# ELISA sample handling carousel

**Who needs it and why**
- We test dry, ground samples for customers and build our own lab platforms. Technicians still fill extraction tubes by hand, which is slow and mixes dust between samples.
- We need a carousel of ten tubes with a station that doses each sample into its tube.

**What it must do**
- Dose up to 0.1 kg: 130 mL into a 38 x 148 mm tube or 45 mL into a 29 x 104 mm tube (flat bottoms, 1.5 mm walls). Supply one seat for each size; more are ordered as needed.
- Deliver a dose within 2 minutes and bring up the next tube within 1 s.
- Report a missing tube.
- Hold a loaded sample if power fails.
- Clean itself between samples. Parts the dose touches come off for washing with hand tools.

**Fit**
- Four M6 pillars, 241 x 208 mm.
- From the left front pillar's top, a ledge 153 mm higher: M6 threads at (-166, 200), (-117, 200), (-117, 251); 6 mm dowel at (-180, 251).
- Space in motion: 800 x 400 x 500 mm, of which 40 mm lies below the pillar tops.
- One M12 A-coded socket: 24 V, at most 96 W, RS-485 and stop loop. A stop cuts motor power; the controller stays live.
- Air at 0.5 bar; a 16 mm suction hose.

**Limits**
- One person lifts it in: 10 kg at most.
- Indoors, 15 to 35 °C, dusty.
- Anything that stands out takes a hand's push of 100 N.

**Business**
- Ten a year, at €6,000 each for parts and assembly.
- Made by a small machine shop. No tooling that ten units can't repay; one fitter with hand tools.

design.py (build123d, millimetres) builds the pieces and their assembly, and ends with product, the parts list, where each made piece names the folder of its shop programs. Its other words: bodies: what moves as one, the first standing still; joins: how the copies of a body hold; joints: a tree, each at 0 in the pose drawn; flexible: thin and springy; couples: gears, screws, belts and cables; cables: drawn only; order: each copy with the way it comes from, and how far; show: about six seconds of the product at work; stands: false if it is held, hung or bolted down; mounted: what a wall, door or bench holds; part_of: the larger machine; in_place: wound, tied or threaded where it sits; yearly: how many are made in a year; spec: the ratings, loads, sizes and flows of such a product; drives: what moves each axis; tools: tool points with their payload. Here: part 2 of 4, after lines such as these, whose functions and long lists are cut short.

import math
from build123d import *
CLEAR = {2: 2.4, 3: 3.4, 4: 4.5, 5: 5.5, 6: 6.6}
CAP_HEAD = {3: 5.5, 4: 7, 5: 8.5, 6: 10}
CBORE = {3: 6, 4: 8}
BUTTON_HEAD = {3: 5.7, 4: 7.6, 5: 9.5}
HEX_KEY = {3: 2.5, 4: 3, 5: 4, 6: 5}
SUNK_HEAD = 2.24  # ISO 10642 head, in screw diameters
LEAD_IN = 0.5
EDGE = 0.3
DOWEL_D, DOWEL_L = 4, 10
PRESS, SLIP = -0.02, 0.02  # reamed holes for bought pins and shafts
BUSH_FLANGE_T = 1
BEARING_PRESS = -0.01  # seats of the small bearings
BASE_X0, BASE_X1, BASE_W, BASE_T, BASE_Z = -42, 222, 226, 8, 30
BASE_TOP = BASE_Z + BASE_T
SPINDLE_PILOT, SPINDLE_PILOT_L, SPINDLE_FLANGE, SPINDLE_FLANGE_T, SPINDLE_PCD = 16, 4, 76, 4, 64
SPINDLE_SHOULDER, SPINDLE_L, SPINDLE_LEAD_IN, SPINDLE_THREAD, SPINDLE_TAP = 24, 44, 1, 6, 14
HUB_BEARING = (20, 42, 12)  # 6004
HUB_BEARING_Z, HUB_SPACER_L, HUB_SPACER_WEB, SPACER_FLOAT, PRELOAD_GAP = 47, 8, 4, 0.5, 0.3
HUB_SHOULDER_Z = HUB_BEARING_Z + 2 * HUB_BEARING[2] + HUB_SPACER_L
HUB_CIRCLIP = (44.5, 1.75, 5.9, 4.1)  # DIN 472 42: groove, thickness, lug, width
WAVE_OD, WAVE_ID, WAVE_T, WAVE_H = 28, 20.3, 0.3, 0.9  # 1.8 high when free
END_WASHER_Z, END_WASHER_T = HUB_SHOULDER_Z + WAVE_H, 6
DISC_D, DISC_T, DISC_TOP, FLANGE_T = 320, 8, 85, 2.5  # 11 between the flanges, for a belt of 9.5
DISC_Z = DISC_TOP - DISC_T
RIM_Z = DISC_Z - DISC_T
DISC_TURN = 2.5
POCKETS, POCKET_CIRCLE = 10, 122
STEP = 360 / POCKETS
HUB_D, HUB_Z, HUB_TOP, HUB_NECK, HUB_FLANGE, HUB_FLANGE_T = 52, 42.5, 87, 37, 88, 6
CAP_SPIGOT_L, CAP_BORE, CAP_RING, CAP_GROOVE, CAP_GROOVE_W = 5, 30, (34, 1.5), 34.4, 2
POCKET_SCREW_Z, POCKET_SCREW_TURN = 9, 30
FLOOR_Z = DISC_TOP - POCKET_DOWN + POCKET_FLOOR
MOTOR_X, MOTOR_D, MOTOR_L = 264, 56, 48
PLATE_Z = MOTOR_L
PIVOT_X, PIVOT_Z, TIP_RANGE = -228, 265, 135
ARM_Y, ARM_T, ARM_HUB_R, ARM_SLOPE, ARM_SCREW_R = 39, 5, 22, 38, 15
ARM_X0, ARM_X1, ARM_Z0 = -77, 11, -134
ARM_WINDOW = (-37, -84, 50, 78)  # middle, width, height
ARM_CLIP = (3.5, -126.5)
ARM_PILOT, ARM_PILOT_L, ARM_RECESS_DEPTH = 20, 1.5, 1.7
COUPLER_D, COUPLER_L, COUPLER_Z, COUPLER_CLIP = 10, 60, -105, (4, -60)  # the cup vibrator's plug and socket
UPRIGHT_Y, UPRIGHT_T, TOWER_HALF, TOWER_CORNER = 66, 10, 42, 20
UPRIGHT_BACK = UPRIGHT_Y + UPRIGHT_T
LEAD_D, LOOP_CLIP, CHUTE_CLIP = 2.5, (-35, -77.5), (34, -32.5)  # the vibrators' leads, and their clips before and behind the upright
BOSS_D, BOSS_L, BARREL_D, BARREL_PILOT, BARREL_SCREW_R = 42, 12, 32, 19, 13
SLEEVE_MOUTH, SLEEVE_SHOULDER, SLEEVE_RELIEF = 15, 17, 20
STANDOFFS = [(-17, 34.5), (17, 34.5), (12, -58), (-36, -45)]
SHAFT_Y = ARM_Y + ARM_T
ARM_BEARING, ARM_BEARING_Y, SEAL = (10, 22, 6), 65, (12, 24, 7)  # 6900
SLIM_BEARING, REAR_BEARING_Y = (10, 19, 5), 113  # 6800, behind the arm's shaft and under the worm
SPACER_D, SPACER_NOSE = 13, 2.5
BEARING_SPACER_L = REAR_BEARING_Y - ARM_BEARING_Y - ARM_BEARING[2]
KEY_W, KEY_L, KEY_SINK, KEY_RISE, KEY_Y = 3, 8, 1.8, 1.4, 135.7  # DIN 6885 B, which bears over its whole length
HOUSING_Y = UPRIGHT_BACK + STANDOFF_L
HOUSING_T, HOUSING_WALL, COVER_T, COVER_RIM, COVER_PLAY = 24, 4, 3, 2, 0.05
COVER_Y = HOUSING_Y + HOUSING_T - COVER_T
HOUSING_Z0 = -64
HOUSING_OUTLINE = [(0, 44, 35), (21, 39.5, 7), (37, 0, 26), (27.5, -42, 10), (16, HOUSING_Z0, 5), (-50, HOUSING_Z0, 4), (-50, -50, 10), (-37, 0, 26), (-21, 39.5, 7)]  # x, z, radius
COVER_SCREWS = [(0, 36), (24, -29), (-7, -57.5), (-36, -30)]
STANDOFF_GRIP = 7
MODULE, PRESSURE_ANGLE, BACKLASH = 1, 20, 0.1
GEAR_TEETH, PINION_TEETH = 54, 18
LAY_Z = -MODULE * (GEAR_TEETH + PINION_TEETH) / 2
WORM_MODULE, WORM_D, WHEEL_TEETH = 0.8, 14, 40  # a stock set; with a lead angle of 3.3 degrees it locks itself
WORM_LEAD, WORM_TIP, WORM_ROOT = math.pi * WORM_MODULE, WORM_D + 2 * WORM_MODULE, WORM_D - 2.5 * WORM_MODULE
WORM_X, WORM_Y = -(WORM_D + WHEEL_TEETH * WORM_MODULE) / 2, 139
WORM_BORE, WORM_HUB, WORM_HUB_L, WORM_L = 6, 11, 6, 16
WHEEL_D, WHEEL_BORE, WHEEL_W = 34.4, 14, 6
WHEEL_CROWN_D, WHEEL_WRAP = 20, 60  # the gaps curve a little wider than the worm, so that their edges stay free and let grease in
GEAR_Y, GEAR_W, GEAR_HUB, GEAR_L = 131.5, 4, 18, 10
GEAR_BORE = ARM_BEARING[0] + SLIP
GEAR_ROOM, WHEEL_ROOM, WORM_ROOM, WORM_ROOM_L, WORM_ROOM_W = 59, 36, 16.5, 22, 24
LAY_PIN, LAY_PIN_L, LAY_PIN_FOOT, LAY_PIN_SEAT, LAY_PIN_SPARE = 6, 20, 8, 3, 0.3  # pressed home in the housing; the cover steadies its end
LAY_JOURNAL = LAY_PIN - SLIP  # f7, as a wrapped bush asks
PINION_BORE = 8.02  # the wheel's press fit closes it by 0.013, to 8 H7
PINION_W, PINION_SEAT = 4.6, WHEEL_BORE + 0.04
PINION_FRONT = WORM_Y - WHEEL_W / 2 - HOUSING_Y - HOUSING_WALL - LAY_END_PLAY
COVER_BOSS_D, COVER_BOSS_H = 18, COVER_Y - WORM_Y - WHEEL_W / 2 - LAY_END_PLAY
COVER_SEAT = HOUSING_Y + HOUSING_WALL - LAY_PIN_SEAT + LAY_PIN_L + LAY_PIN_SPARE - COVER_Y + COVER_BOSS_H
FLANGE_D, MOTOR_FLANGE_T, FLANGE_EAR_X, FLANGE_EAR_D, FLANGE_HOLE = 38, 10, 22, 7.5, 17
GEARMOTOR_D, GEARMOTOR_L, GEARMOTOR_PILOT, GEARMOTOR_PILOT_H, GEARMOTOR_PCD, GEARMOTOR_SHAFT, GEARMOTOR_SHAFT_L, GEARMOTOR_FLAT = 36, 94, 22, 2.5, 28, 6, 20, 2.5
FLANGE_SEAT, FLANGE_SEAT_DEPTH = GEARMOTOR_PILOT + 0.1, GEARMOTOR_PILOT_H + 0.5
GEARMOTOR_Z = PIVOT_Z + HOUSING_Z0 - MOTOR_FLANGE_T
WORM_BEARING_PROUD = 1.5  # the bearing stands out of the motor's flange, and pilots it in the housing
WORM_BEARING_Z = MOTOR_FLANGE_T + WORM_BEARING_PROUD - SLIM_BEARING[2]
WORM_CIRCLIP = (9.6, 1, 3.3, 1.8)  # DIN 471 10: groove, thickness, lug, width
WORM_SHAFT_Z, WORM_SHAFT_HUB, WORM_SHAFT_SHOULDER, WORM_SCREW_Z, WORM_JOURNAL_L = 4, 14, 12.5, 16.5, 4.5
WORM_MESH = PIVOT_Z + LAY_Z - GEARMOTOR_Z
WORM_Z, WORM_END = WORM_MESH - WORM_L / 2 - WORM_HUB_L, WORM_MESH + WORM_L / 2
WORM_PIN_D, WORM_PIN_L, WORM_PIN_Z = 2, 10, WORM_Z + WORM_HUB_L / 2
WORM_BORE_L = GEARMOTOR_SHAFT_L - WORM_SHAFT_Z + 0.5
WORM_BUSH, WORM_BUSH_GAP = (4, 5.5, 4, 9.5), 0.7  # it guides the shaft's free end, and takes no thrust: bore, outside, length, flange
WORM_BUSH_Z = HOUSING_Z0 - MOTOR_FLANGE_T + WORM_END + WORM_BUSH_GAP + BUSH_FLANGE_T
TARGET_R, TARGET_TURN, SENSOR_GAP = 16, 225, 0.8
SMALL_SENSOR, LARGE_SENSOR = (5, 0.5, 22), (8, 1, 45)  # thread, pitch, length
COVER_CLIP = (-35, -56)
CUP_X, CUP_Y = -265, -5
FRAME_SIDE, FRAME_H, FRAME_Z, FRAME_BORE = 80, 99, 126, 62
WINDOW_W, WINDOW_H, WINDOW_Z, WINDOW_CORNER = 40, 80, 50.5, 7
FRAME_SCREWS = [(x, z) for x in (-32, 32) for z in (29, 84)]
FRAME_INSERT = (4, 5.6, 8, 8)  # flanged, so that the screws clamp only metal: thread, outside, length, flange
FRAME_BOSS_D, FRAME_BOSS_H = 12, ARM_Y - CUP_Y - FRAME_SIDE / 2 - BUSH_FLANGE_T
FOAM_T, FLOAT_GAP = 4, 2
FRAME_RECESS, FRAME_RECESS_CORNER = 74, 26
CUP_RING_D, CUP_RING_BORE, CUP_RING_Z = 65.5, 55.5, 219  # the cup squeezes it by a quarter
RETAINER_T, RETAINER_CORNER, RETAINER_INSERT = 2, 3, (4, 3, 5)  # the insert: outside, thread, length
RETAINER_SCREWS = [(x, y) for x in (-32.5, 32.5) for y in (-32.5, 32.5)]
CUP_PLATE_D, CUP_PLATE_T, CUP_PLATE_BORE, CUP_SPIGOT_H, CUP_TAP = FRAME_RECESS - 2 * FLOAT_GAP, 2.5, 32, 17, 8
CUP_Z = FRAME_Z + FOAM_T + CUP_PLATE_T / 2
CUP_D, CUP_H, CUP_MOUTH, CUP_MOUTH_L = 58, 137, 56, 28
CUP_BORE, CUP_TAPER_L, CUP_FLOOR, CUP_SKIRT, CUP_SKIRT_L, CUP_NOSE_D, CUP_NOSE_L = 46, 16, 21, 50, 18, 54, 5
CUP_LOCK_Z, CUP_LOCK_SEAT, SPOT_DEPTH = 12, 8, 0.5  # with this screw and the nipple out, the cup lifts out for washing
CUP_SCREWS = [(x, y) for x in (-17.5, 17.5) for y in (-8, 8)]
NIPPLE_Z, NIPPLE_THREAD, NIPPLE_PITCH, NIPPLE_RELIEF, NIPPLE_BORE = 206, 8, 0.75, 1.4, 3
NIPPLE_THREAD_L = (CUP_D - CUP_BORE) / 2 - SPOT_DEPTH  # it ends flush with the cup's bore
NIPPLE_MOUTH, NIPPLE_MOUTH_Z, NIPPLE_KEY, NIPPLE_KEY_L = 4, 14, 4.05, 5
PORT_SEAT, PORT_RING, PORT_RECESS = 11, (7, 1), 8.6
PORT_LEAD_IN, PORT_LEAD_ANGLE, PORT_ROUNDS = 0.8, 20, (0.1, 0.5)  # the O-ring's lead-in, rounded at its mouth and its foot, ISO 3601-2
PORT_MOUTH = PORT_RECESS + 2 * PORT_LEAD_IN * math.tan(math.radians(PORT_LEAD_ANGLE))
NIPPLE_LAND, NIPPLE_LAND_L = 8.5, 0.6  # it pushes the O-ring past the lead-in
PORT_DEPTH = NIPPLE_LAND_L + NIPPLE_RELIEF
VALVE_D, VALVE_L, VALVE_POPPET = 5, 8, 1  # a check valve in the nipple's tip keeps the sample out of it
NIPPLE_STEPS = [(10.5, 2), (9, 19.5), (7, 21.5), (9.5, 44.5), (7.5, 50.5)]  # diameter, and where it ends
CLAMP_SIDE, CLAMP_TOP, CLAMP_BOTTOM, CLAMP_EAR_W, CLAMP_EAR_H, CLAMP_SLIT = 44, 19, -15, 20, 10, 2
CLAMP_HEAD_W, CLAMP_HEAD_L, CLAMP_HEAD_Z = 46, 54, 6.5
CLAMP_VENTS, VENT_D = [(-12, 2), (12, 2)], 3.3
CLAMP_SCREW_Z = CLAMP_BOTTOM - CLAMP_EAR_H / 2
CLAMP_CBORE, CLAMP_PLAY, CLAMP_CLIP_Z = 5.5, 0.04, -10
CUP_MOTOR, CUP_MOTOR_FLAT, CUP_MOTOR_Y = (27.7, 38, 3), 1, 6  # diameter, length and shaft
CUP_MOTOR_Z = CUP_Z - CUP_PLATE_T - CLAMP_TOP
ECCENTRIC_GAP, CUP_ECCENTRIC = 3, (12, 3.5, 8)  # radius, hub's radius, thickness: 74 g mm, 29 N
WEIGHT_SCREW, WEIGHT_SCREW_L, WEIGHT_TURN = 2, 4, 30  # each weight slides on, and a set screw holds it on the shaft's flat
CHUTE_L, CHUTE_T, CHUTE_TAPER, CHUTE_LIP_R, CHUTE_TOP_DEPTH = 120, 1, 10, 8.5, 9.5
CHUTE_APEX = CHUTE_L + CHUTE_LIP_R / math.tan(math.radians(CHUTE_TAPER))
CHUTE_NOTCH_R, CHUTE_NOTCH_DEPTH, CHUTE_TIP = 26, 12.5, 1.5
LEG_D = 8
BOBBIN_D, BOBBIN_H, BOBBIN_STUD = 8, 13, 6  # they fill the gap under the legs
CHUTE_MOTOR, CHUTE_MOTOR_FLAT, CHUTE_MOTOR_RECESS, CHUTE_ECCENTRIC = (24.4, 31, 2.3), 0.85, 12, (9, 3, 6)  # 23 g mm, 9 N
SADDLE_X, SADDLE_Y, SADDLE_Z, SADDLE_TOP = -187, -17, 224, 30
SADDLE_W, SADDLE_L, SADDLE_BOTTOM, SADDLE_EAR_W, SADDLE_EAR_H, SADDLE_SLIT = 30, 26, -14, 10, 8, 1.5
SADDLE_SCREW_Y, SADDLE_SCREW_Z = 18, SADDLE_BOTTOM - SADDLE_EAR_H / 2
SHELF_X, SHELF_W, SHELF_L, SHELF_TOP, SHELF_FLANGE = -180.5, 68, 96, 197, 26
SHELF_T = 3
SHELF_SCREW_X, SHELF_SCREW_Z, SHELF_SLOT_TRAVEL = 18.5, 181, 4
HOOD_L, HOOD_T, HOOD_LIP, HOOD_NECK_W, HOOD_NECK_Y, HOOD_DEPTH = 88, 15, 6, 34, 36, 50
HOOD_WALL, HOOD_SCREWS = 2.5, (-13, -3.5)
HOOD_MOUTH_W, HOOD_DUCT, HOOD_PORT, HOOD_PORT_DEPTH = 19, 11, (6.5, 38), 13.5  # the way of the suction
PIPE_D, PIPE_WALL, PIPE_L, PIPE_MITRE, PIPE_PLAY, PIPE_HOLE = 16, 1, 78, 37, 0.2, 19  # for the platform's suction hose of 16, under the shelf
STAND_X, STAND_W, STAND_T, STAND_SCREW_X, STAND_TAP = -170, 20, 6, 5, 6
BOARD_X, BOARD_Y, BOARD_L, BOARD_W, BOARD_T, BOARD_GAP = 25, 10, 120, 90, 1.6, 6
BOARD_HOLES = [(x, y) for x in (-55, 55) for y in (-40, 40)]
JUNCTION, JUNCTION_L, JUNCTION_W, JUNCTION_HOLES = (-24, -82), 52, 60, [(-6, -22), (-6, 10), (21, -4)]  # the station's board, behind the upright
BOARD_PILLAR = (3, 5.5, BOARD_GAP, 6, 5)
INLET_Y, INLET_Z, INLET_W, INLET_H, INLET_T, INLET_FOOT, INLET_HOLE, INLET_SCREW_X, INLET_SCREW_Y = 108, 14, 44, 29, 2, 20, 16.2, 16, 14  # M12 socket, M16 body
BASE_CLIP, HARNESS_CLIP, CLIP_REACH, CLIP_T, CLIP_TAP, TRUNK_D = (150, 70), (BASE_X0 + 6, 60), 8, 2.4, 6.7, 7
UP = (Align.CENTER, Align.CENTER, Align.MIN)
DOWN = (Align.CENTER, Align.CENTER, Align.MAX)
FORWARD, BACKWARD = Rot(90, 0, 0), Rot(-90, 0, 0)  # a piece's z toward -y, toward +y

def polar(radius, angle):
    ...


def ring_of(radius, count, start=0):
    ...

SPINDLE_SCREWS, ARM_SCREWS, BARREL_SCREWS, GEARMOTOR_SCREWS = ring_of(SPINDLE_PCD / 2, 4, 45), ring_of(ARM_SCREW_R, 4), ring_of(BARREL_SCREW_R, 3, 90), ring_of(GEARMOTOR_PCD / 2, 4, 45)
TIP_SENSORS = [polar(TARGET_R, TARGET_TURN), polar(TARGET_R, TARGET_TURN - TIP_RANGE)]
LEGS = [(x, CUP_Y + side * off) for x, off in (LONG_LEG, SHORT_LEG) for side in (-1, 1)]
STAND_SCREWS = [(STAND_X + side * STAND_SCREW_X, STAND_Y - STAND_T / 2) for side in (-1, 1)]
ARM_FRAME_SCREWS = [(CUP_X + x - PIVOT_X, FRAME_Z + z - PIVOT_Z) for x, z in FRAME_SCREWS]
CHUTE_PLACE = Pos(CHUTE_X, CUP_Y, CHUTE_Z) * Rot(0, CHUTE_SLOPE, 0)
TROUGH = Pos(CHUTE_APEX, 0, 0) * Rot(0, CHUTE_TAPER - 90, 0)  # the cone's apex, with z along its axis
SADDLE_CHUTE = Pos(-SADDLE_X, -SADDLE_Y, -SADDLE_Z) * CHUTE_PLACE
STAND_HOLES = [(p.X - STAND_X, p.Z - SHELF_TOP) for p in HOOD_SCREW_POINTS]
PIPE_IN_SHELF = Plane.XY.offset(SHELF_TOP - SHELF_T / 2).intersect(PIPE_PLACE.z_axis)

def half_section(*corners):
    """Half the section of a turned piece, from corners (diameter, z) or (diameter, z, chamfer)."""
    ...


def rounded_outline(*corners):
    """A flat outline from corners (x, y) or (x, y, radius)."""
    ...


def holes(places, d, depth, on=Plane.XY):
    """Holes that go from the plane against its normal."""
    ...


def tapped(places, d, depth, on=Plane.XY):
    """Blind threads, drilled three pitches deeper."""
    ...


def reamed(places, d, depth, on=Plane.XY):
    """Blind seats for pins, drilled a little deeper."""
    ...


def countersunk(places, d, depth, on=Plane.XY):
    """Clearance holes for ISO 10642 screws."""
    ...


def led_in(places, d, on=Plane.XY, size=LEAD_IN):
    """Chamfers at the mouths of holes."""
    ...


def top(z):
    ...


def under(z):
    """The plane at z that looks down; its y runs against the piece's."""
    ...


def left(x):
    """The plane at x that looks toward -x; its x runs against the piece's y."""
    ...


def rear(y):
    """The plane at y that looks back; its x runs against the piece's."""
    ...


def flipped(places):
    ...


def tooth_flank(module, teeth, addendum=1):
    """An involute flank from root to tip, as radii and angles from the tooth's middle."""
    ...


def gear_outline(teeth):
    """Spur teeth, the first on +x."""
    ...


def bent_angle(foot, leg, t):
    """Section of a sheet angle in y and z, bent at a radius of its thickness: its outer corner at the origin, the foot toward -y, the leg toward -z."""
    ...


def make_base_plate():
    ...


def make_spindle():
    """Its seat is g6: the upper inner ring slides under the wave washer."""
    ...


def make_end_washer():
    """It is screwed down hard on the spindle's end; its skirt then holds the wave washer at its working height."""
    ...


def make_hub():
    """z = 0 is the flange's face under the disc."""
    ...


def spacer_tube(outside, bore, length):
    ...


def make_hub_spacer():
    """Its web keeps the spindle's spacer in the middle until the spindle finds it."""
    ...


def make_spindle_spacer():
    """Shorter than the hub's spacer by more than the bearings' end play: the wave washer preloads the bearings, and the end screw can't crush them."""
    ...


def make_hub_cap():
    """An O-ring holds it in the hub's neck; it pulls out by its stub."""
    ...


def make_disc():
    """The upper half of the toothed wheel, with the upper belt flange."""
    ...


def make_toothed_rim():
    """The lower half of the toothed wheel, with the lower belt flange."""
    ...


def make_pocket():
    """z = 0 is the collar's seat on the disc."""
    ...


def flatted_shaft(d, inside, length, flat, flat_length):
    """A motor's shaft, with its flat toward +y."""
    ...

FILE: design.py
def make_bearing_spacer():
    """Its body keeps it in the middle of the sleeve until the shaft finds it; its noses bear on the inner rings."""
    bore, body, far = ARM_BEARING[0] + 0.1, SLEEVE_RELIEF - SPACER_FLOAT, BEARING_SPACER_L - SPACER_NOSE
    with BuildPart() as spacer:
        revolve(half_section(
            (bore, 0, EDGE), (SPACER_D, 0), (SPACER_D, SPACER_NOSE), (body, SPACER_NOSE, LEAD_IN), (body, far, LEAD_IN), (SPACER_D, far), (SPACER_D, BEARING_SPACER_L), (bore, BEARING_SPACER_L, EDGE)), Axis.Z)
    return spacer.part


def make_gear_spacer():
    return spacer_tube(SPACER_D, ARM_BEARING[0] + 0.1, GEAR_Y - REAR_BEARING_Y - SLIM_BEARING[2])


def housing_outline(inset=0):
    with BuildSketch() as outline:
        add(rounded_outline(*HOUSING_OUTLINE[::-1]))
        if inset:
            offset(amount=-inset)
    return outline.sketch


def make_gear_housing():
    """z = 0 is its face on the standoffs; it is open toward -z."""
    ledge, deep = under(COVER_T - HOUSING_T), HOUSING_T - COVER_T - HOUSING_WALL
    foot = Plane((WORM_X, HOUSING_Z0, HOUSING_Y - WORM_Y), x_dir=(1, 0, 0), z_dir=(0, -1, 0))
    with BuildPart() as housing:
        extrude(housing_outline(), -HOUSING_T)
        extrude(top(-HOUSING_T) * housing_outline(COVER_RIM), COVER_T, mode=Mode.SUBTRACT)
        holes([(0, 0)], GEAR_ROOM, deep, ledge)
        holes([(0, -LAY_Z)], WHEEL_ROOM, deep, ledge)
        with BuildSketch(ledge):
            with Locations((WORM_X + 3, WORM_ROOM_L / 2 - WORM_BUSH_Z)):
                RectangleRounded(WORM_ROOM_W, WORM_ROOM_L, 4.5)
        extrude(amount=-deep, mode=Mode.SUBTRACT)
        holes([(0, 0)], WORM_ROOM, WORM_BUSH_Z - HOUSING_Z0, foot)
        holes([(0, 0)], SLIM_BEARING[1] + SLIP, WORM_BEARING_PROUD, foot)
        reamed([(0, 0)], WORM_BUSH[1], WORM_BUSH[2] - BUSH_FLANGE_T + 0.2, foot.offset(HOUSING_Z0 - WORM_BUSH_Z))
        tapped([(-FLANGE_EAR_X, 0), (FLANGE_EAR_X, 0)], 3, 7, foot)
        holes([(0, 0)], BARREL_PILOT, HOUSING_WALL)
        holes([(0, -LAY_Z)], LAY_PIN_FOOT, LAY_PIN_SEAT, under(-HOUSING_WALL))
        countersunk(flipped(BARREL_SCREWS), 3, HOUSING_WALL, under(-HOUSING_WALL))
        holes(STANDOFFS, CLEAR[3], STANDOFF_GRIP)
        holes(flipped(STANDOFFS), CBORE[3], HOUSING_T - COVER_T - STANDOFF_GRIP, ledge)
        tapped(flipped(COVER_SCREWS), 3, 6, ledge)
        tapped(flipped([COVER_CLIP]), 4, 8, ledge)
    return housing.part


def make_gear_cover():
    with BuildPart() as cover:
        extrude(housing_outline(COVER_RIM + COVER_PLAY), -COVER_T)
        with Locations((0, LAY_Z)):
            Cylinder(COVER_BOSS_D / 2, COVER_BOSS_H, align=UP)
        countersunk(flipped(COVER_SCREWS), 3, COVER_T, under(-COVER_T))
        holes([(0, LAY_Z)], LAY_PIN, COVER_SEAT, top(COVER_BOSS_H))
        holes(TIP_SENSORS, SMALL_SENSOR[0], COVER_T)
        holes([COVER_CLIP], CLEAR[4], COVER_T)
    return cover.part


def make_output_gear():
    with BuildPart() as gear:
        extrude(gear_outline(GEAR_TEETH), -GEAR_W)
        revolve(half_section((0, -GEAR_L), (GEAR_HUB, -GEAR_L, LEAD_IN), (GEAR_HUB, 0), (0, 0)), Axis.Z)
        holes([(0, 0)], GEAR_BORE, GEAR_L)
        led_in([(0, 0)], GEAR_BORE, size=EDGE)
        Box(ARM_BEARING[0] / 2 + KEY_RISE, KEY_W, GEAR_L, align=(Align.MIN, Align.CENTER, Align.MAX), mode=Mode.SUBTRACT)
        holes([polar(TARGET_R, TARGET_TURN)], 3, GEAR_W)
    return gear.part


def make_gear_pin():
    """Ground: its foot is pressed into the housing, and the layshaft's bush runs on its journal."""
    foot = LAY_PIN_FOOT - PRESS
    with BuildPart() as pin:
        revolve(half_section((0, 0), (foot, 0, EDGE), (foot, LAY_PIN_SEAT), (LAY_JOURNAL, LAY_PIN_SEAT), (LAY_JOURNAL, LAY_PIN_L, LEAD_IN), (0, LAY_PIN_L)), Axis.Z)
    return pin.part


def make_pinion():
    """The worm wheel is pressed on its sleeve, up to the teeth at z = 0; a bush in its bore runs on the fixed pin."""
    with BuildPart() as pinion:
        extrude(gear_outline(PINION_TEETH), PINION_W)
        revolve(half_section((0, -WHEEL_W), (PINION_SEAT, -WHEEL_W, EDGE), (PINION_SEAT, PINION_FRONT), (0, PINION_FRONT)), Axis.Z)
        holes([(0, 0)], PINION_BORE, WHEEL_W + PINION_FRONT, top(PINION_FRONT))
        for end in (top(PINION_FRONT), under(-WHEEL_W)):
            led_in([(0, 0)], PINION_BORE, end, EDGE)
    return pinion.part


def make_worm_wheel():
    """Throated: each gap wraps the worm, and bears along a line; z = 0 is the middle of the teeth."""
    centre, lead = WORM_X - (WHEEL_CROWN_D - WORM_D) / 2, WORM_LEAD * WHEEL_CROWN_D / WORM_D
    flank = [(centre + r * math.cos(math.radians(180 / WHEEL_TEETH - a)), r * math.sin(math.radians(180 / WHEEL_TEETH - a))) for r, a in tooth_flank(WORM_MODULE, WHEEL_TEETH, 1.6)]
    sides = [[(-x, side * y) for x, y in flank] for side in (-1, 1)]
    with BuildSketch(Plane.XZ) as section:
        with BuildLine():
            for side in sides:
                Spline(*side)
            Line(sides[0][0], sides[1][0])
            Line(sides[0][-1], sides[1][-1])
        make_face()
    rise = lead * WHEEL_WRAP / 360
    gap = Pos(centre, 0, 0) * BACKWARD * Pos(0, 0, -rise / 2) * Rot(0, 0, -WHEEL_WRAP / 2) * Solid.sweep(section.sketch.face(), Edge.make_helix(lead, rise, WHEEL_CROWN_D / 2), is_frenet=True)
    with BuildPart() as wheel:
        revolve(half_section((WHEEL_BORE, -WHEEL_W / 2, EDGE), (WHEEL_D, -WHEEL_W / 2), (WHEEL_D, WHEEL_W / 2), (WHEEL_BORE, WHEEL_W / 2, EDGE)), Axis.Z)
        Torus(-WORM_X, WORM_D / 2 - WORM_MODULE, mode=Mode.SUBTRACT)
        with PolarLocations(0, WHEEL_TEETH, 180 / WHEEL_TEETH):
            add(gap, mode=Mode.SUBTRACT)
    return wheel.part


def make_worm_shaft():
    """Its bearing takes the worm's thrust both ways, so that the motor's shaft only turns it; z = 0 is the motor's face."""
    seat, groove, shoulder, journal = SLIM_BEARING[0], WORM_CIRCLIP[0], WORM_BEARING_Z + SLIM_BEARING[2], WORM_BUSH[0] - 0.04
    clip, end = WORM_BEARING_Z - WORM_CIRCLIP[1] - 0.1, WORM_END + WORM_JOURNAL_L
    with BuildPart() as shaft:
        revolve(half_section(
            (0, WORM_SHAFT_Z), (seat, WORM_SHAFT_Z, EDGE), (seat, clip), (groove, clip), (groove, WORM_BEARING_Z), (seat, WORM_BEARING_Z), (seat, shoulder),
            (WORM_SHAFT_SHOULDER, shoulder), (WORM_SHAFT_HUB, shoulder + 1), (WORM_SHAFT_HUB, WORM_Z, EDGE), (WORM_BORE - SLIP, WORM_Z), (WORM_BORE - SLIP, WORM_END, EDGE),
            (journal, WORM_END), (journal, end, LEAD_IN), (0, end)), Axis.Z)
        reamed([(0, 0)], GEARMOTOR_SHAFT + SLIP, WORM_BORE_L, under(WORM_SHAFT_Z))
        holes([(0, WORM_SCREW_Z)], 3, WORM_SHAFT_HUB / 2, rear(WORM_SHAFT_HUB / 2))
        holes([(0, WORM_PIN_Z)], WORM_PIN_D, WORM_HUB, rear(WORM_HUB / 2))
    return shaft.part


def make_worm():
    """Hardened and ground, with one right-handed start; z = 0 is the end of its hub."""
    rise, flank, end = (WORM_TIP - WORM_ROOT) / 2 + 0.2, math.tan(math.radians(PRESSURE_ANGLE)), WORM_HUB_L + WORM_L
    floor = WORM_LEAD / 4 - (WORM_D - WORM_ROOT) / 2 * flank
    section = Plane.XZ * rounded_outline((WORM_ROOT / 2, -floor), (WORM_ROOT / 2 + rise, -floor - rise * flank), (WORM_ROOT / 2 + rise, floor + rise * flank), (WORM_ROOT / 2, floor))
    groove = Solid.sweep(section.face(), Edge.make_helix(WORM_LEAD, WORM_LEAD, WORM_D / 2), is_frenet=True)
    with BuildPart() as worm:
        revolve(half_section((WORM_BORE, 0, EDGE), (WORM_HUB, 0, EDGE), (WORM_HUB, WORM_HUB_L), (WORM_TIP, WORM_HUB_L, 1), (WORM_TIP, end, 1), (WORM_BORE, end)), Axis.Z)
        for k in range(-4, 4):
            with Locations((0, 0, WORM_MESH - WORM_Z + k * WORM_LEAD)):
                add(groove, mode=Mode.SUBTRACT)
        holes([(0, WORM_PIN_Z - WORM_Z)], WORM_PIN_D, WORM_HUB, rear(WORM_HUB / 2))
    return worm.part


def make_motor_flange():
    face = top(MOTOR_FLANGE_T)
    lean = math.degrees(math.acos((FLANGE_D - FLANGE_EAR_D) / 2 / FLANGE_EAR_X))
    (ax, ay), (bx, by) = polar(FLANGE_D / 2, lean), polar(FLANGE_EAR_D / 2, lean)
    ears = [(-FLANGE_EAR_X, 0), (FLANGE_EAR_X, 0)]
    with BuildPart() as flange:
        with BuildSketch():
            Circle(FLANGE_D / 2)
            with Locations(*ears):
                Circle(FLANGE_EAR_D / 2)
            for side in (0, 180):
                Polygon((ax, -ay), (FLANGE_EAR_X + bx, -by), (FLANGE_EAR_X + bx, by), (ax, ay), align=None, rotation=side)
        extrude(amount=MOTOR_FLANGE_T)
        holes([(0, 0)], FLANGE_HOLE, MOTOR_FLANGE_T, face)
        holes([(0, 0)], SLIM_BEARING[1] + BEARING_PRESS, MOTOR_FLANGE_T - WORM_BEARING_Z, face)
        holes([(0, 0)], FLANGE_SEAT, FLANGE_SEAT_DEPTH, under(0))
        countersunk(GEARMOTOR_SCREWS, 3, MOTOR_FLANGE_T, face)
        holes(ears, CLEAR[3], MOTOR_FLANGE_T, face)
    return flange.part


def make_gear_motor():
    with BuildPart() as motor:
        revolve(half_section(
            (0, -GEARMOTOR_L), (GEARMOTOR_D - 4, -GEARMOTOR_L, 1), (GEARMOTOR_D - 4, 10.5 - GEARMOTOR_L), (GEARMOTOR_D - 0.4, 10.5 - GEARMOTOR_L, 1), (GEARMOTOR_D - 0.4, -26.5),
            (GEARMOTOR_D, -26.5), (GEARMOTOR_D, 0, 0.4), (GEARMOTOR_PILOT, 0), (GEARMOTOR_PILOT, GEARMOTOR_PILOT_H, EDGE), (0, GEARMOTOR_PILOT_H)), Axis.Z)
        holes(GEARMOTOR_SCREWS, 3, 7)
        holes([(0, 0)], GEARMOTOR_SHAFT + 0.1, 15 + GEARMOTOR_PILOT_H, top(GEARMOTOR_PILOT_H))
    return motor.part


# ======== arm and cup
def make_arm():
    touch = polar(ARM_HUB_R, 90 + ARM_SLOPE)
    corner_z = touch[1] - (touch[0] - ARM_X0) * math.tan(math.radians(ARM_SLOPE))
    with BuildPart() as arm:
        with BuildSketch():
            Circle(ARM_HUB_R)
            add(rounded_outline(touch, (ARM_X0, corner_z, 5), (ARM_X0, ARM_Z0, 2), (ARM_X1, ARM_Z0, 2), (ARM_X1, 0)))
            with Locations(ARM_WINDOW[:2]):
                RectangleRounded(*ARM_WINDOW[2:], 8, mode=Mode.SUBTRACT)
        extrude(amount=ARM_T)
        countersunk(ARM_SCREWS, 4, ARM_T, top(ARM_T))
        countersunk(flipped(ARM_FRAME_SCREWS), 4, ARM_T, under(0))
        holes([(0, 0)], ARM_PILOT, ARM_RECESS_DEPTH, under(0))
        holes([ARM_CLIP], CLEAR[4], ARM_T, top(ARM_T))
        holes([COUPLER_CLIP], 4, ARM_T, top(ARM_T))
    return arm.part


def make_frame():
    with BuildPart() as frame:
        Box(FRAME_SIDE, FRAME_SIDE, FRAME_H, align=UP)
        with BuildSketch(rear(FRAME_SIDE / 2)):
            with Locations(*FRAME_SCREWS):
                Circle(FRAME_BOSS_D / 2)
        extrude(amount=FRAME_BOSS_H)
        holes(FRAME_SCREWS, FRAME_INSERT[1], FRAME_INSERT[2] + 1, rear(FRAME_SIDE / 2 + FRAME_BOSS_H))
        holes([(0, 0)], FRAME_BORE, FRAME_H, top(FRAME_H))
        led_in([(0, 0)], FRAME_BORE, top(FRAME_H))
        holes([(0, 0)], CUP_RING_D, FOAM_T, top(CUP_RING_Z + FOAM_T - FRAME_Z))
        with BuildSketch():
            RectangleRounded(FRAME_RECESS, FRAME_RECESS, FRAME_RECESS_CORNER)
        extrude(amount=2 * FOAM_T, mode=Mode.SUBTRACT)
        holes(RETAINER_SCREWS, RETAINER_INSERT[0], RETAINER_INSERT[2] + 1, under(0))
        with BuildSketch(Plane.XZ, Plane.YZ):
            with Locations((0, WINDOW_Z)):
                RectangleRounded(WINDOW_W, WINDOW_H, WINDOW_CORNER)
        extrude(amount=FRAME_SIDE, both=True, mode=Mode.SUBTRACT)
    return frame.part


def make_cup_ring():
    """It steadies the cup in the frame's top."""
    return ring(CUP_RING_D, CUP_RING_BORE, FOAM_T)


def make_seat_ring():
    """It lies over the cup plate's flange."""
    with BuildPart() as seat:
        with BuildSketch():
            RectangleRounded(FRAME_RECESS, FRAME_RECESS, FRAME_RECESS_CORNER)
            Circle(FRAME_BORE / 2, mode=Mode.SUBTRACT)
        extrude(amount=FOAM_T)
    return seat.part


def make_seat_pad():
    """It lies under the flange, and fits both the frame and the clamp's head, so that the cup can't creep round."""
    with BuildPart() as pad:
        with BuildSketch():
            RectangleRounded(FRAME_RECESS, FRAME_RECESS, FRAME_RECESS_CORNER)
            Rectangle(CLAMP_HEAD_W, CLAMP_HEAD_L, mode=Mode.SUBTRACT)
        extrude(amount=FOAM_T)
    return pad.part

def make_cup_retainer():
    with BuildPart() as retainer:
        with BuildSketch():
            RectangleRounded(FRAME_RECESS, FRAME_RECESS, RETAINER_CORNER)
            RectangleRounded(CLAMP_HEAD_W + 2 * FLOAT_GAP, CLAMP_HEAD_L + 2 * FLOAT_GAP, FLOAT_GAP, mode=Mode.SUBTRACT)
        extrude(amount=RETAINER_T)
        countersunk(RETAINER_SCREWS, 3, RETAINER_T, under(0))
    return retainer.part


def port_recess():
    """Half the section of the cup's spot face and of the O-ring's recess under it; z = 0 is the nipple's seat."""
    mouth, foot = PORT_ROUNDS
    return Plane.XZ * rounded_outline(
        (0, -PORT_DEPTH), (PORT_RECESS / 2, -PORT_DEPTH), (PORT_RECESS / 2, -PORT_LEAD_IN, foot), (PORT_MOUTH / 2, 0, mouth), (PORT_SEAT / 2, 0), (PORT_SEAT / 2, SPOT_DEPTH), (0, SPOT_DEPTH))


def make_cup():
    """One piece, with no seam or step inside; its skirt stands on the cup plate's spigot."""
    port = Plane.XZ.offset(CUP_D / 2 - SPOT_DEPTH).location * Pos(0, NIPPLE_Z - CUP_Z)
    with BuildPart() as cup:
        revolve(half_section(
            (0, CUP_SKIRT_L), (CUP_SKIRT, CUP_SKIRT_L), (CUP_SKIRT, 0, LEAD_IN), (CUP_NOSE_D, 0), (CUP_D, CUP_NOSE_L), (CUP_D, CUP_H), (CUP_MOUTH, CUP_H),
            (CUP_MOUTH, CUP_H - CUP_MOUTH_L), (CUP_BORE, CUP_H - CUP_MOUTH_L - CUP_TAPER_L), (CUP_BORE, CUP_FLOOR, 1), (0, CUP_FLOOR)), Axis.Z)
        revolve(port * port_recess(), port.z_axis, mode=Mode.SUBTRACT)
        holes([(0, 0)], NIPPLE_THREAD, CUP_D / 2, Plane(port))
        for d, depth in ((CUP_LOCK_SEAT, SPOT_DEPTH), (CLEAR[4], CUP_D / 2)):
            holes([(0, CUP_LOCK_Z)], d, depth, left(-CUP_D / 2))
    return cup.part


def make_inlet_nipple():
    """The platform blows the tipped cup clean through it between samples; a hexagon key turns it. z = 0 is its shoulder on the cup."""
    starts = [0] + [end for _, end in NIPPLE_STEPS]
    steps = [corner for (d, end), start in zip(NIPPLE_STEPS, starts) for corner in ((d, start), (d, end))]
    relief = PORT_RING[0]
    with BuildPart() as nipple:
        revolve(half_section(
            (NIPPLE_BORE, -NIPPLE_THREAD_L), (NIPPLE_THREAD, -NIPPLE_THREAD_L, EDGE), (NIPPLE_THREAD, -PORT_DEPTH),
            (relief, -PORT_DEPTH), (relief, -NIPPLE_LAND_L), (NIPPLE_LAND, -NIPPLE_LAND_L), (NIPPLE_LAND, 0),
            *steps[:-1], (*steps[-1], LEAD_IN), (NIPPLE_MOUTH, starts[-1]), (NIPPLE_MOUTH, NIPPLE_MOUTH_Z), (NIPPLE_BORE, NIPPLE_MOUTH_Z - 0.2)), Axis.Z)
        extrude(hexagon(NIPPLE_KEY, starts[-1]), -NIPPLE_KEY_L, mode=Mode.SUBTRACT)
        reamed([(0, 0)], VALVE_D + SLIP, VALVE_L, under(-NIPPLE_THREAD_L))
        led_in([(0, 0)], VALVE_D + SLIP, under(-NIPPLE_THREAD_L), EDGE)
    return nipple.part


def make_check_valve():
    """Shut, with its poppet flush at z = 0."""
    with BuildPart() as valve:
        revolve(half_section((0, 0), (VALVE_D, 0), (VALVE_D, VALVE_L, EDGE), (NIPPLE_BORE, VALVE_L), (NIPPLE_BORE, VALVE_POPPET), (0, VALVE_POPPET)), Axis.Z)
    return valve.part


def make_cup_plate():
    """Its flange floats between the foam pads, and carries the cup above and the vibrator below; z = 0 is the cup's seat."""
    spigot = CUP_SKIRT - 0.08
    with BuildPart() as plate:
        revolve(half_section(
            (CUP_PLATE_BORE, -CUP_PLATE_T), (CUP_PLATE_D, -CUP_PLATE_T, EDGE), (CUP_PLATE_D, 0, EDGE), (spigot, 0), (spigot, CUP_SPIGOT_H, 1), (CUP_PLATE_BORE, CUP_SPIGOT_H)), Axis.Z)
        tapped(CUP_SCREWS, 3, CUP_TAP, under(-CUP_PLATE_T))
        holes([(0, CUP_LOCK_Z)], 4, CUP_SKIRT / 2, left(-CUP_SKIRT / 2))
    return plate.part


def make_cup_clamp():
    """A slit clamp; the motor's axis is y."""
    with BuildPart() as clamp:
        with Locations((0, 0, CLAMP_BOTTOM)):
            Box(CLAMP_SIDE, CLAMP_SIDE, CLAMP_TOP - CLAMP_BOTTOM, align=UP)
            Box(CLAMP_EAR_W, CLAMP_SIDE, CLAMP_EAR_H, align=DOWN)
        with Locations((0, 0, CLAMP_TOP)):
            Box(CLAMP_HEAD_W, CLAMP_HEAD_L, CLAMP_TOP - CLAMP_HEAD_Z, align=DOWN)
        holes([(0, 0)], CUP_MOTOR[0] + CLAMP_PLAY, CLAMP_HEAD_L, Plane.XZ.offset(CLAMP_HEAD_L / 2))
        Box(CLAMP_SLIT, CLAMP_SIDE, CLAMP_SIDE, align=DOWN, mode=Mode.SUBTRACT)
        holes([(0, CLAMP_SCREW_Z)], CLEAR[4], CLAMP_EAR_W / 2, Plane.YZ)
        holes([(0, CLAMP_SCREW_Z)], 4, CLAMP_EAR_W / 2, Plane.YZ.offset(CLAMP_EAR_W / 2))
        holes(CLAMP_VENTS, VENT_D, CLAMP_SIDE / 2, Plane.YZ.offset(CLAMP_SIDE / 2))
        holes(CUP_SCREWS, CLEAR[3], CLAMP_TOP - CLAMP_BOTTOM, top(CLAMP_TOP))
        holes(CUP_SCREWS, CBORE[3], CLAMP_CBORE, under(CLAMP_BOTTOM))
        tapped([(0, CLAMP_CLIP_Z)], 4, CLIP_TAP, left(-CLAMP_SIDE / 2))
    return clamp.part


def make_vibrator_motor(d, length, shaft):
    with BuildPart() as motor:
        revolve(half_section((0, -length), (d, -length, LEAD_IN), (d, 0, LEAD_IN), (3 * shaft, 0), (3 * shaft, 2), (shaft + 0.1, 2), (shaft + 0.1, -10), (0, -10)), Axis.Z)
    return motor.part


def make_vibrator_shaft(d, flat, seat):
    return flatted_shaft(d, 10, ECCENTRIC_GAP + seat, flat, seat)


def half_disc(radius, hub, thick, shaft):
    """Its set screw lies deep in the heavy side."""
    with BuildPart() as weight:
        with BuildSketch() as flat:
            Circle(radius)
            Rectangle(2 * radius, 2 * radius, align=(Align.MAX, Align.CENTER), mode=Mode.SUBTRACT)
            Circle(hub)
            fillet([v for v in flat.vertices() if abs(abs(v.Y) - hub) < 0.01], 2)
        extrude(amount=thick)
        holes([(0, 0)], shaft + SLIP, thick, top(thick))
        holes([(0, thick / 2)], WEIGHT_SCREW, radius, Plane.YZ.offset(radius))
        holes([(0, thick / 2)], CLEAR[WEIGHT_SCREW], radius - shaft / 2 - WEIGHT_SCREW_L, Plane.YZ.offset(radius))
    return weight.part


def make_cup_eccentric():
    return half_disc(*CUP_ECCENTRIC, CUP_MOTOR[2])


def make_eccentric():
    return half_disc(*CHUTE_ECCENTRIC, CHUTE_MOTOR[2])


# ======== chute
def trough_cone(grown=0):
    """The cone that the trough's inside lies on, or one that is so much larger; it lies on the x axis."""
    taper, length = math.radians(CHUTE_TAPER), CHUTE_APEX + 20
    with BuildPart() as cone:
        with Locations(TROUGH * Pos(0, 0, -grown / math.sin(taper))):
            Cone(0, length * math.tan(taper), length, align=UP)
    return cone.part


def make_chute():
    """A pressed trough along x, 44 wide at the top and 17 at the lip; z = 0 is its floor."""
    with BuildPart() as chute:
        with BuildSketch(Plane.XZ):
            Polygon((CHUTE_TIP, -2 * CHUTE_T), (CHUTE_L, -2 * CHUTE_T), (CHUTE_L, CHUTE_LIP_R), (CHUTE_TIP, CHUTE_TOP_DEPTH), align=None)
        extrude(amount=CHUTE_NOTCH_R, both=True)
        add(trough_cone(CHUTE_T), mode=Mode.INTERSECT)
        add(trough_cone(), mode=Mode.SUBTRACT)
        holes([(CHUTE_NOTCH_DEPTH - CHUTE_NOTCH_R, 0)], 2 * CHUTE_NOTCH_R, 2 * CHUTE_TOP_DEPTH, top(CHUTE_TOP_DEPTH))  # room for the cup
    return chute.part


def leg_top(x, y):
    """Where a leg meets the trough's underside: its length, the mitre, and the way the mitre faces."""
    foot = Axis((x, y, SHELF_TOP + BOBBIN_H), (0, 0, 1))
    touch, outward = (CHUTE_PLACE * trough_cone(CHUTE_T)).find_intersection_points(foot)[0]
    return touch.Z - foot.position.Z, math.degrees(math.acos(-outward.Z)), math.degrees(math.atan2(-outward.Y, -outward.X))


def chute_leg(place):
    length, mitre, _ = leg_top(*place)
    with BuildPart() as leg:
        Cylinder(LEG_D / 2, length + LEG_D, align=UP)
        split(bisect_by=Plane(Pos(0, 0, length) * Rot(0, mitre, 0)), keep=Keep.BOTTOM)
        tapped([(0, 0)], 3, BOBBIN_STUD + 1, under(0))
    return leg.part


def make_long_leg():
    return chute_leg(LEGS[0])


def make_short_leg():
    return chute_leg(LEGS[2])


def make_chute_clamp():
    """A slit clamp with a saddle for the trough; the motor's axis is y."""
    with BuildPart() as clamp:
        with Locations((0, SADDLE_L / 2, SADDLE_BOTTOM)):
            Box(SADDLE_W, SADDLE_L, SADDLE_TOP - SADDLE_BOTTOM, align=UP)
            Box(SADDLE_EAR_W, SADDLE_L, SADDLE_EAR_H, align=DOWN)
        add(SADDLE_CHUTE * trough_cone(CHUTE_T), mode=Mode.SUBTRACT)
        holes([(0, 0)], CHUTE_MOTOR[0] + CLAMP_PLAY, SADDLE_L, Plane.XZ)
        Box(SADDLE_SLIT, 2 * SADDLE_L, SADDLE_W, align=DOWN, mode=Mode.SUBTRACT)
        holes([(SADDLE_SCREW_Y, SADDLE_SCREW_Z)], CLEAR[3], SADDLE_EAR_W / 2, Plane.YZ)
        holes([(SADDLE_SCREW_Y, SADDLE_SCREW_Z)], 3, SADDLE_EAR_W / 2, Plane.YZ.offset(SADDLE_EAR_W / 2))
    return clamp.part


def make_shelf():
    with BuildPart() as shelf:
        extrude(bent_angle(SHELF_L, SHELF_FLANGE, SHELF_T), SHELF_W / 2, both=True)
        holes([(x - SHELF_X, y - UPRIGHT_Y) for x, y in LEGS + STAND_SCREWS], CLEAR[3], SHELF_T)
        holes([(PIPE_IN_SHELF.X - SHELF_X, PIPE_IN_SHELF.Y - UPRIGHT_Y)], PIPE_HOLE, SHELF_T)
        with BuildSketch(Plane.XZ):
            with Locations(*[(side * SHELF_SCREW_X, SHELF_SCREW_Z - SHELF_TOP) for side in (-1, 1)]):
                SlotCenterToCenter(SHELF_SLOT_TRAVEL, CLEAR[5], rotation=90)
        extrude(amount=SHELF_T, mode=Mode.SUBTRACT)
    return shelf.part


def hood_outline(radius=0):
    half = [(HOOD_L / 2, 0), (HOOD_L / 2, HOOD_LIP), (HOOD_NECK_W / 2, HOOD_NECK_Y), (HOOD_NECK_W / 2, HOOD_DEPTH)]
    half[2] += (radius,)
    return rounded_outline(*half, *[(-x, *rest) for x, *rest in half[::-1]])


def hood_mouth():
    """It lies along the trough, and is open at its upper end, toward the tipped cup."""
    taper = (HOOD_L - HOOD_NECK_W) / 2 / (HOOD_NECK_Y - HOOD_LIP)
    beyond, end, y = -HOOD_L / 2 - 5, HOOD_L / 2 - HOOD_WALL, HOOD_WALL + HOOD_MOUTH_W
    return rounded_outline((beyond, HOOD_WALL, 3.5), (end, HOOD_WALL, 3.5), (end - taper * HOOD_MOUTH_W, y, 6), (beyond, y, 3.5))


def make_chute_hood():
    """A suction nozzle over the trough: between samples it draws off the dust that is blown out of the cup and shaken off the chute."""
    with BuildPart() as hood:
        extrude(hood_outline(6), HOOD_T)
        extrude(hood_mouth(), HOOD_PORT_DEPTH, mode=Mode.SUBTRACT)
        holes(flipped([HOOD_PORT]), PIPE_D + PIPE_PLAY, HOOD_PORT_DEPTH, under(0))
        holes([(-HOOD_PORT[0], HOOD_T / 2)], HOOD_DUCT, HOOD_DEPTH - HOOD_WALL - HOOD_MOUTH_W, rear(HOOD_DEPTH))
        tapped([(-s, HOOD_T / 2) for s in HOOD_SCREWS], 3, 7, rear(HOOD_DEPTH))
    return hood.part


def make_hood_pipe():
    """Its mitre opens toward the hood's mouth, and its long side shuts the rear end of the duct."""
    with BuildPart() as pipe:
        add(ring(PIPE_D, PIPE_D - 2 * PIPE_WALL, PIPE_L + PIPE_D))
        split(bisect_by=Plane(Pos(0, 0, PIPE_L) * Rot(0, -PIPE_MITRE, 0)), keep=Keep.BOTTOM)
    return pipe.part


def make_hood_bracket():
    """It stands on the shelf with its edge y = 0; its head follows the hood's slope."""
    half, ((x0, y0), (x1, y1)) = STAND_W / 2, STAND_HOLES
    with BuildPart() as bracket:
        extrude(rounded_outline((-half, 0), (half, 0), (half, y1 - 12, 6), (x1 + 4.5, y1 - 5, 3), (x1 + 4.5, y1 + 2.8, 3), (x0 - 5, y0 + 5.5, 3), (-half, y0 - 5, 3)), STAND_T)
        holes(STAND_HOLES, CLEAR[3], STAND_T, top(STAND_T))
        tapped([(side * STAND_SCREW_X, STAND_T / 2) for side in (-1, 1)], 3, STAND_TAP, Plane.XZ)
    return bracket.part


# ======== electrics
def bare_board(length, width, screws):
    with BuildPart() as board:
        Box(length, width, BOARD_T, align=UP)
        holes(screws, 3.2, BOARD_T, top(BOARD_T))
    return board.part


def make_control_board():
    return bare_board(BOARD_L, BOARD_W, BOARD_HOLES)


def make_station_board():
    """It gathers the station's five leads into one cable."""
    return bare_board(JUNCTION_L, JUNCTION_W, JUNCTION_HOLES)


def make_coupler():
    """A moulded M8 plug in its socket."""
    half = [(5, 0), (6.5, 6), (COUPLER_D, 8), (COUPLER_D, 22), (8, 22), (8, 23), (COUPLER_D, 23)]
    with BuildPart() as coupler:
        revolve(half_section((0, 0), *half, *[(d, COUPLER_L - z) for d, z in half[::-1]], (0, COUPLER_L)), Axis.Z)
    return coupler.part


def make_socket_bracket():
    with BuildPart() as bracket:
        extrude(bent_angle(INLET_FOOT, INLET_H, INLET_T), INLET_W / 2, both=True)
        holes([(side * INLET_SCREW_X, -INLET_SCREW_Y) for side in (-1, 1)], CLEAR[4], INLET_T)
        holes([(0, INLET_Z - BASE_Z)], INLET_HOLE, INLET_T, Plane.XZ.offset(INLET_T))
    return bracket.part


def make_host_socket():
    """M12 A-coded, eight contacts."""
    with BuildPart() as socket:
        revolve(half_section((0, -15), (16, -15), (16, 0), (20, 0), (20, 4, 0.4), (12, 4), (12, -5), (8.4, -5), (8.4, 3.5), (0, 3.5)), Axis.Z)
        holes(ring_of(2.75, 7, 116) + [(0, 0)], 1.2, 8, top(3.5))
        holes([(0, 4.2)], 1, 8, top(3.5))  # keyway
    return socket.part


def make_sensor(d, pitch, length):
    """A threaded barrel; z = 0 is its sensing face."""
    with BuildPart() as sensor:
        revolve(half_section((0, -length), (d - 1.5, -length), (d - 1.5, 3 - length), (d, 3 - length), (d, 0, EDGE), (0, 0)), Axis.Z)
    return sensor.part


def make_p_clip(d):
    """The cable runs along y, CLIP_REACH + d / 2 to the left of the screw."""
    band, x = CLIP_T / 2, -CLIP_REACH - d / 2
    with BuildPart() as clip:
        with BuildSketch(Plane.XZ):
            with Locations((x, d / 2 + band)):
                Circle(d / 2 + band)
            Polygon((x, 0), (5, 0), (5, 2 * band), (x, 2 * band), align=None)
            with Locations((x, d / 2 + band)):
                Circle(d / 2, mode=Mode.SUBTRACT)
        extrude(amount=5, both=True)
        holes([(0, 0)], 4.4, 2 * band, top(2 * band))
    return clip.part


# ======== standard parts
def hexagon(flats, z=0):
    with BuildSketch(top(z)) as shape:
        RegularPolygon(flats / 2, 6, major_radius=False)
    return shape.sketch


def cap_screw(d, length):
    with BuildPart() as screw:
        revolve(half_section((0, -length), (d, -length, 0.12 * d), (d, 0), (CAP_HEAD[d], 0), (CAP_HEAD[d], d, 0.09 * d), (0, d)), Axis.Z)
        extrude(hexagon(HEX_KEY[d], d), -0.55 * d, mode=Mode.SUBTRACT)
    return screw.part


def button_screw(d, length):
    head, high = BUTTON_HEAD[d], 0.55 * d
    with BuildPart() as screw:
        with BuildSketch(Plane.XZ):
            with BuildLine():
                Polyline((0.2 * head, high), (0, high), (0, -length), (0.38 * d, -length), (d / 2, 0.12 * d - length), (d / 2, 0), (head / 2, 0), (head / 2, 0.15 * high))
                RadiusArc((head / 2, 0.15 * high), (0.2 * head, high), -0.6 * head)
            make_face()
        revolve(axis=Axis.Z)
        extrude(hexagon(HEX_KEY[d] * 0.8, high), -0.6 * high, mode=Mode.SUBTRACT)
    return screw.part


def sunk_screw(d, length):
    with BuildPart() as screw:
        revolve(half_section((0, -length), (d, -length, 0.1 * d), (d, (1 - SUNK_HEAD) * d / 2), (SUNK_HEAD * d, 0), (0, 0)), Axis.Z)
        extrude(hexagon(HEX_KEY[d] * 0.8), -0.44 * d, mode=Mode.SUBTRACT)
    return screw.part


def set_screw(d, length):
    with BuildPart() as screw:
        revolve(half_section((0, -length), (d, -length, 0.12 * d), (d, 0), (0, 0)), Axis.Z)
        extrude(hexagon(d / 2), -0.39 * length, mode=Mode.SUBTRACT)
    return screw.part


def nut(d, flats, high):
    with BuildPart() as blank:
        extrude(hexagon(flats), high)
        revolve(half_section((d, 0), (flats, 0), (1.2 * flats, 0.08 * flats), (1.2 * flats, high - 0.08 * flats), (flats, high), (d, high)), Axis.Z, mode=Mode.INTERSECT)
    return blank.part


def knurled_nut():
    """DIN 466 M3."""
    with BuildPart() as blank:
        revolve(half_section((3, 0), (6, 0), (6, 3.9), (12, 3.9), (12, 6.9), (3, 6.9)), Axis.Z)
    return blank.part


def ring(outside, bore, high):
    with BuildPart() as washer:
        revolve(half_section((bore, 0), (outside, 0), (outside, high), (bore, high)), Axis.Z)
    return washer.part


def flanged_bush(bore, outside, length, flange):
    """z = 0 is the flange's seat."""
    with BuildPart() as bush:
        revolve(half_section(
            (bore, BUSH_FLANGE_T - length), (outside, BUSH_FLANGE_T - length, EDGE), (outside, 0), (flange, 0), (flange, BUSH_FLANGE_T), (bore, BUSH_FLANGE_T, EDGE)), Axis.Z)
    return bush.part


def dowel(d, length):
    with BuildPart() as pin:
        revolve(half_section((0, 0), (d, 0, 0.1 * d), (d, length, 0.1 * d), (0, length)), Axis.Z)
    return pin.part


def inner_ring(d, outside, width):
    land = d + 0.32 * (outside - d)
    with BuildPart() as race:
        revolve(half_section((d, 0, EDGE), (land, 0), (land, width), (d, width, EDGE)), Axis.Z)
    return race.part


def outer_ring(d, outside, width):
    # Balls and seals are part of this ring, 0.3 below its faces
    bore, land = d + 0.32 * (outside - d) + 0.2, outside - 0.25 * (outside - d)
    with BuildPart() as race:
        revolve(half_section((bore, EDGE), (land, EDGE), (land, 0), (outside, 0, EDGE), (outside, width, EDGE), (land, width), (land, width - EDGE), (bore, width - EDGE)), Axis.Z)
    return race.part


def o_ring(bore, cord):
    with BuildPart() as seal:
        Torus((bore + cord) / 2, cord / 2)
    return seal.part


def circlip(groove, thick, lug, width):
    with BuildPart() as clip:
        with BuildSketch():
            Circle(groove / 2)
            with Locations((0, -0.2 * width)):
                Circle(groove / 2 - 0.8 * width, mode=Mode.SUBTRACT)
            with Locations(*[polar(groove / 2 - lug / 2 - 0.05, -90 + side * 27) for side in (-1, 1)]):
                Circle(lug / 2)
                Circle(lug / 4.5, mode=Mode.SUBTRACT)
            Polygon((0, 0), polar(groove, -108), polar(groove, -72), align=None, mode=Mode.SUBTRACT)
        extrude(amount=thick)
    return clip.part


def shaft_circlip(groove, thick, lug, width):
    with BuildPart() as clip:
        with BuildSketch():
            with Locations((0, 0.2 * width)):
                Circle(groove / 2 + 0.8 * width)
            with Locations(*[polar(groove / 2 + lug / 2 - 0.05, -90 + side * 27) for side in (-1, 1)]):
                Circle(lug / 2)
                Circle(lug / 4.5, mode=Mode.SUBTRACT)
            Circle(groove / 2, mode=Mode.SUBTRACT)
            Polygon((0, 0), polar(groove, -102), polar(groove, -78), align=None, mode=Mode.SUBTRACT)
        extrude(amount=thick)
    return clip.part


def spring_pin(d, length):
    with BuildPart() as pin:
        revolve(half_section((0.6 * d, -length / 2), (d, -length / 2, 0.1 * d), (d, length / 2, 0.1 * d), (0.6 * d, length / 2)), Axis.Z)
        Box(0.12 * d, d, length, align=(Align.CENTER, Align.MAX, Align.CENTER), mode=Mode.SUBTRACT)
    return pin.part


def make_wave_washer():
    wave = (WAVE_H - WAVE_T) / 2
    rims = [Edge.make_spline([(*polar(d / 2, a), wave + wave * math.cos(math.radians(3 * a))) for a in range(0, 360, 10)], periodic=True) for d in (WAVE_ID, WAVE_OD)]
    with BuildPart() as washer:
        extrude(Face.make_surface_from_curves(*rims), amount=WAVE_T, dir=(0, 0, 1))
    return washer.part


def make_shaft_seal():
    d, outside, width = SEAL
    with BuildPart() as seal:
        revolve(half_section((d + 3, 0), (outside, 0, 0.4), (outside, width, 0.4), (outside - 2.6, width), (outside - 2.6, 2), (d + 4.4, 2), (d + 4.8, 6.5), (d + 3, 6.5), (d, 5), (d + 3, 2)), Axis.Z)
    return seal.part


def make_key():
    with BuildPart() as key:
        Box(KEY_L, KEY_W, KEY_W, align=UP)
    return key.part


def make_bobbin():
    """Rubber between two steel ends, each with a stud."""
    with BuildPart() as bobbin:
        revolve(half_section(
            (0, -BOBBIN_STUD), (3, -BOBBIN_STUD, EDGE), (3, 0), (BOBBIN_D, 0), (BOBBIN_D, BOBBIN_H), (3, BOBBIN_H), (3, BOBBIN_H + BOBBIN_STUD, EDGE), (0, BOBBIN_H + BOBBIN_STUD)), Axis.Z)
    return bobbin.part


def pillar(d, flats, high, stud, depth):
    """A hexagon pillar; z = 0 is its seat, with the stud above."""
    with BuildPart() as standoff:
        extrude(hexagon(flats), -high)
        Cylinder(d / 2, stud, align=UP)
        holes([(0, 0)], d, depth, under(-high))
    return standoff.part


def sample_tube(d, length, wall):
    with BuildPart() as tube:
        revolve(half_section((0, 0), (d, 0, 1), (d, length), (d - 2 * wall, length), (d - 2 * wall, wall, 0.5), (0, wall)), Axis.Z)
    return tube.part


# ======== places
def carousel(x=0, y=0, z=0):
    return Rot(0, 0, DISC_TURN) * Pos(x, y, z)


def station(x, z, y):
    """A place measured from the tipping axis, at the depth y."""
    return Pos(PIVOT_X + x, y, PIVOT_Z + z)


POCKET_SEATS = [carousel() * Rot(0, 0, 180 - k * STEP) * Pos(POCKET_CIRCLE, 0, DISC_TOP) * Rot(0, 0, POCKET_SCREW_TURN) for k in range(POCKETS)]
ON_FLOOR = Pos(0, 0, FLOOR_Z - DISC_TOP)
STEPPER_PLACE = Pos(MOTOR_X, 0, PLATE_Z)
GEARMOTOR_PLACE = Pos(PIVOT_X + WORM_X, WORM_Y, GEARMOTOR_Z)
CUP_MOTOR_PLACE = Pos(CUP_X, CUP_MOTOR_Y, CUP_MOTOR_Z) * BACKWARD
CHUTE_MOTOR_PLACE = Pos(SADDLE_X, SADDLE_Y + CHUTE_MOTOR_RECESS, SADDLE_Z) * FORWARD
CUP_WEIGHT_PLACE, CHUTE_WEIGHT_PLACE = (place * Pos(0, 0, ECCENTRIC_GAP) * Rot(0, 0, WEIGHT_TURN) for place in (CUP_MOTOR_PLACE, CHUTE_MOTOR_PLACE))
PORT_PLACE = Pos(CUP_X, CUP_Y - CUP_D / 2 + SPOT_DEPTH, NIPPLE_Z) * FORWARD
INLET_PLACE = Pos(BOARD_X, INLET_Y, INLET_Z) * BACKWARD
BACK_Y = COVER_Y + COVER_T
SENSOR_Y = GEAR_Y + GEAR_W + 3 + SENSOR_GAP
ARM_CLIP_D, COVER_CLIP_D, BASE_CLIP_D = 3, 5, 10
RIGHT, LEFT = Rot(0, 90, 0), Rot(0, -90, 0)  # a piece's z toward +x, toward -x
CLAMP_CLIP_PLACE = Pos(CUP_X - CLAMP_SIDE / 2, CUP_Y, CUP_MOTOR_Z + CLAMP_CLIP_Z) * LEFT * Rot(0, 0, 180)
COUPLER_PLACE = station(COUPLER_CLIP[0] - CLIP_REACH - COUPLER_D / 2, COUPLER_Z, SHAFT_Y + (CLIP_T + COUPLER_D) / 2)
LOOP_CLIP_PLACE = station(*LOOP_CLIP, UPRIGHT_Y) * FORWARD * Rot(0, 0, -90)
CHUTE_CLIP_PLACE = station(*CHUTE_CLIP, UPRIGHT_BACK) * BACKWARD * Rot(0, 0, -90)
JUNCTION_PLACE = station(*JUNCTION, UPRIGHT_BACK + BOARD_GAP) * BACKWARD

if __name__ == "__main__":
    m3x8_sunk, m4x10, m4x12, m3x6_button, m4x8_button = sunk_screw(3, 8), cap_screw(4, 10), cap_screw(4, 12), button_screw(3, 6), button_screw(4, 8)
    pocket, pin, m8_nut, board_pillar, trunk_clip = make_pocket(), dowel(DOWEL_D, DOWEL_L), nut(8, 13, 4), pillar(*BOARD_PILLAR), make_p_clip(TRUNK_D)
    hub_bearings = [Pos(0, 0, z) for z in (HUB_BEARING_Z, HUB_SHOULDER_Z - HUB_BEARING[2])]
    assembly = Compound(children=[
        Pos(0, 0, BASE_Z) * make_base_plate(),  # Base plate-1
        Pos(0, 0, BASE_TOP) * make_spindle(),  # Spindle-1
        *[Pos(x, y, BASE_TOP + SPINDLE_FLANGE_T) * cap_screw(5, 12) for x, y in SPINDLE_SCREWS],  # Spindle screw
        *[place * inner_ring(*HUB_BEARING) for place in hub_bearings],  # Hub bearing inner ring
        *[place * outer_ring(*HUB_BEARING) for place in hub_bearings],  # Hub bearing outer ring
        Pos(0, 0, HUB_BEARING_Z + HUB_BEARING[2]) * make_hub_spacer(),  # Hub spacer-1
        Pos(0, 0, HUB_BEARING_Z + HUB_BEARING[2]) * make_spindle_spacer(),  # Spindle spacer-1
        Pos(0, 0, HUB_BEARING_Z - HUB_CIRCLIP[1]) * circlip(*HUB_CIRCLIP),  # Hub circlip-1
        Pos(0, 0, HUB_SHOULDER_Z) * make_wave_washer(),  # Wave washer-1
        Pos(0, 0, END_WASHER_Z) * make_end_washer(),  # End washer-1
        Pos(0, 0, END_WASHER_Z + END_WASHER_T) * sunk_screw(SPINDLE_THREAD, 16),  # End screw-1
        carousel(z=DISC_Z) * make_hub(),  # Hub-1
        carousel(z=HUB_TOP) * make_hub_cap(),  # Hub cap-1
        carousel(z=HUB_TOP - CAP_SPIGOT_L / 2) * o_ring(*CAP_RING),  # Cap ring-1
        carousel(z=DISC_Z) * make_disc(),  # Disc-1
        carousel(z=RIM_Z) * make_toothed_rim(),  # Toothed rim-1
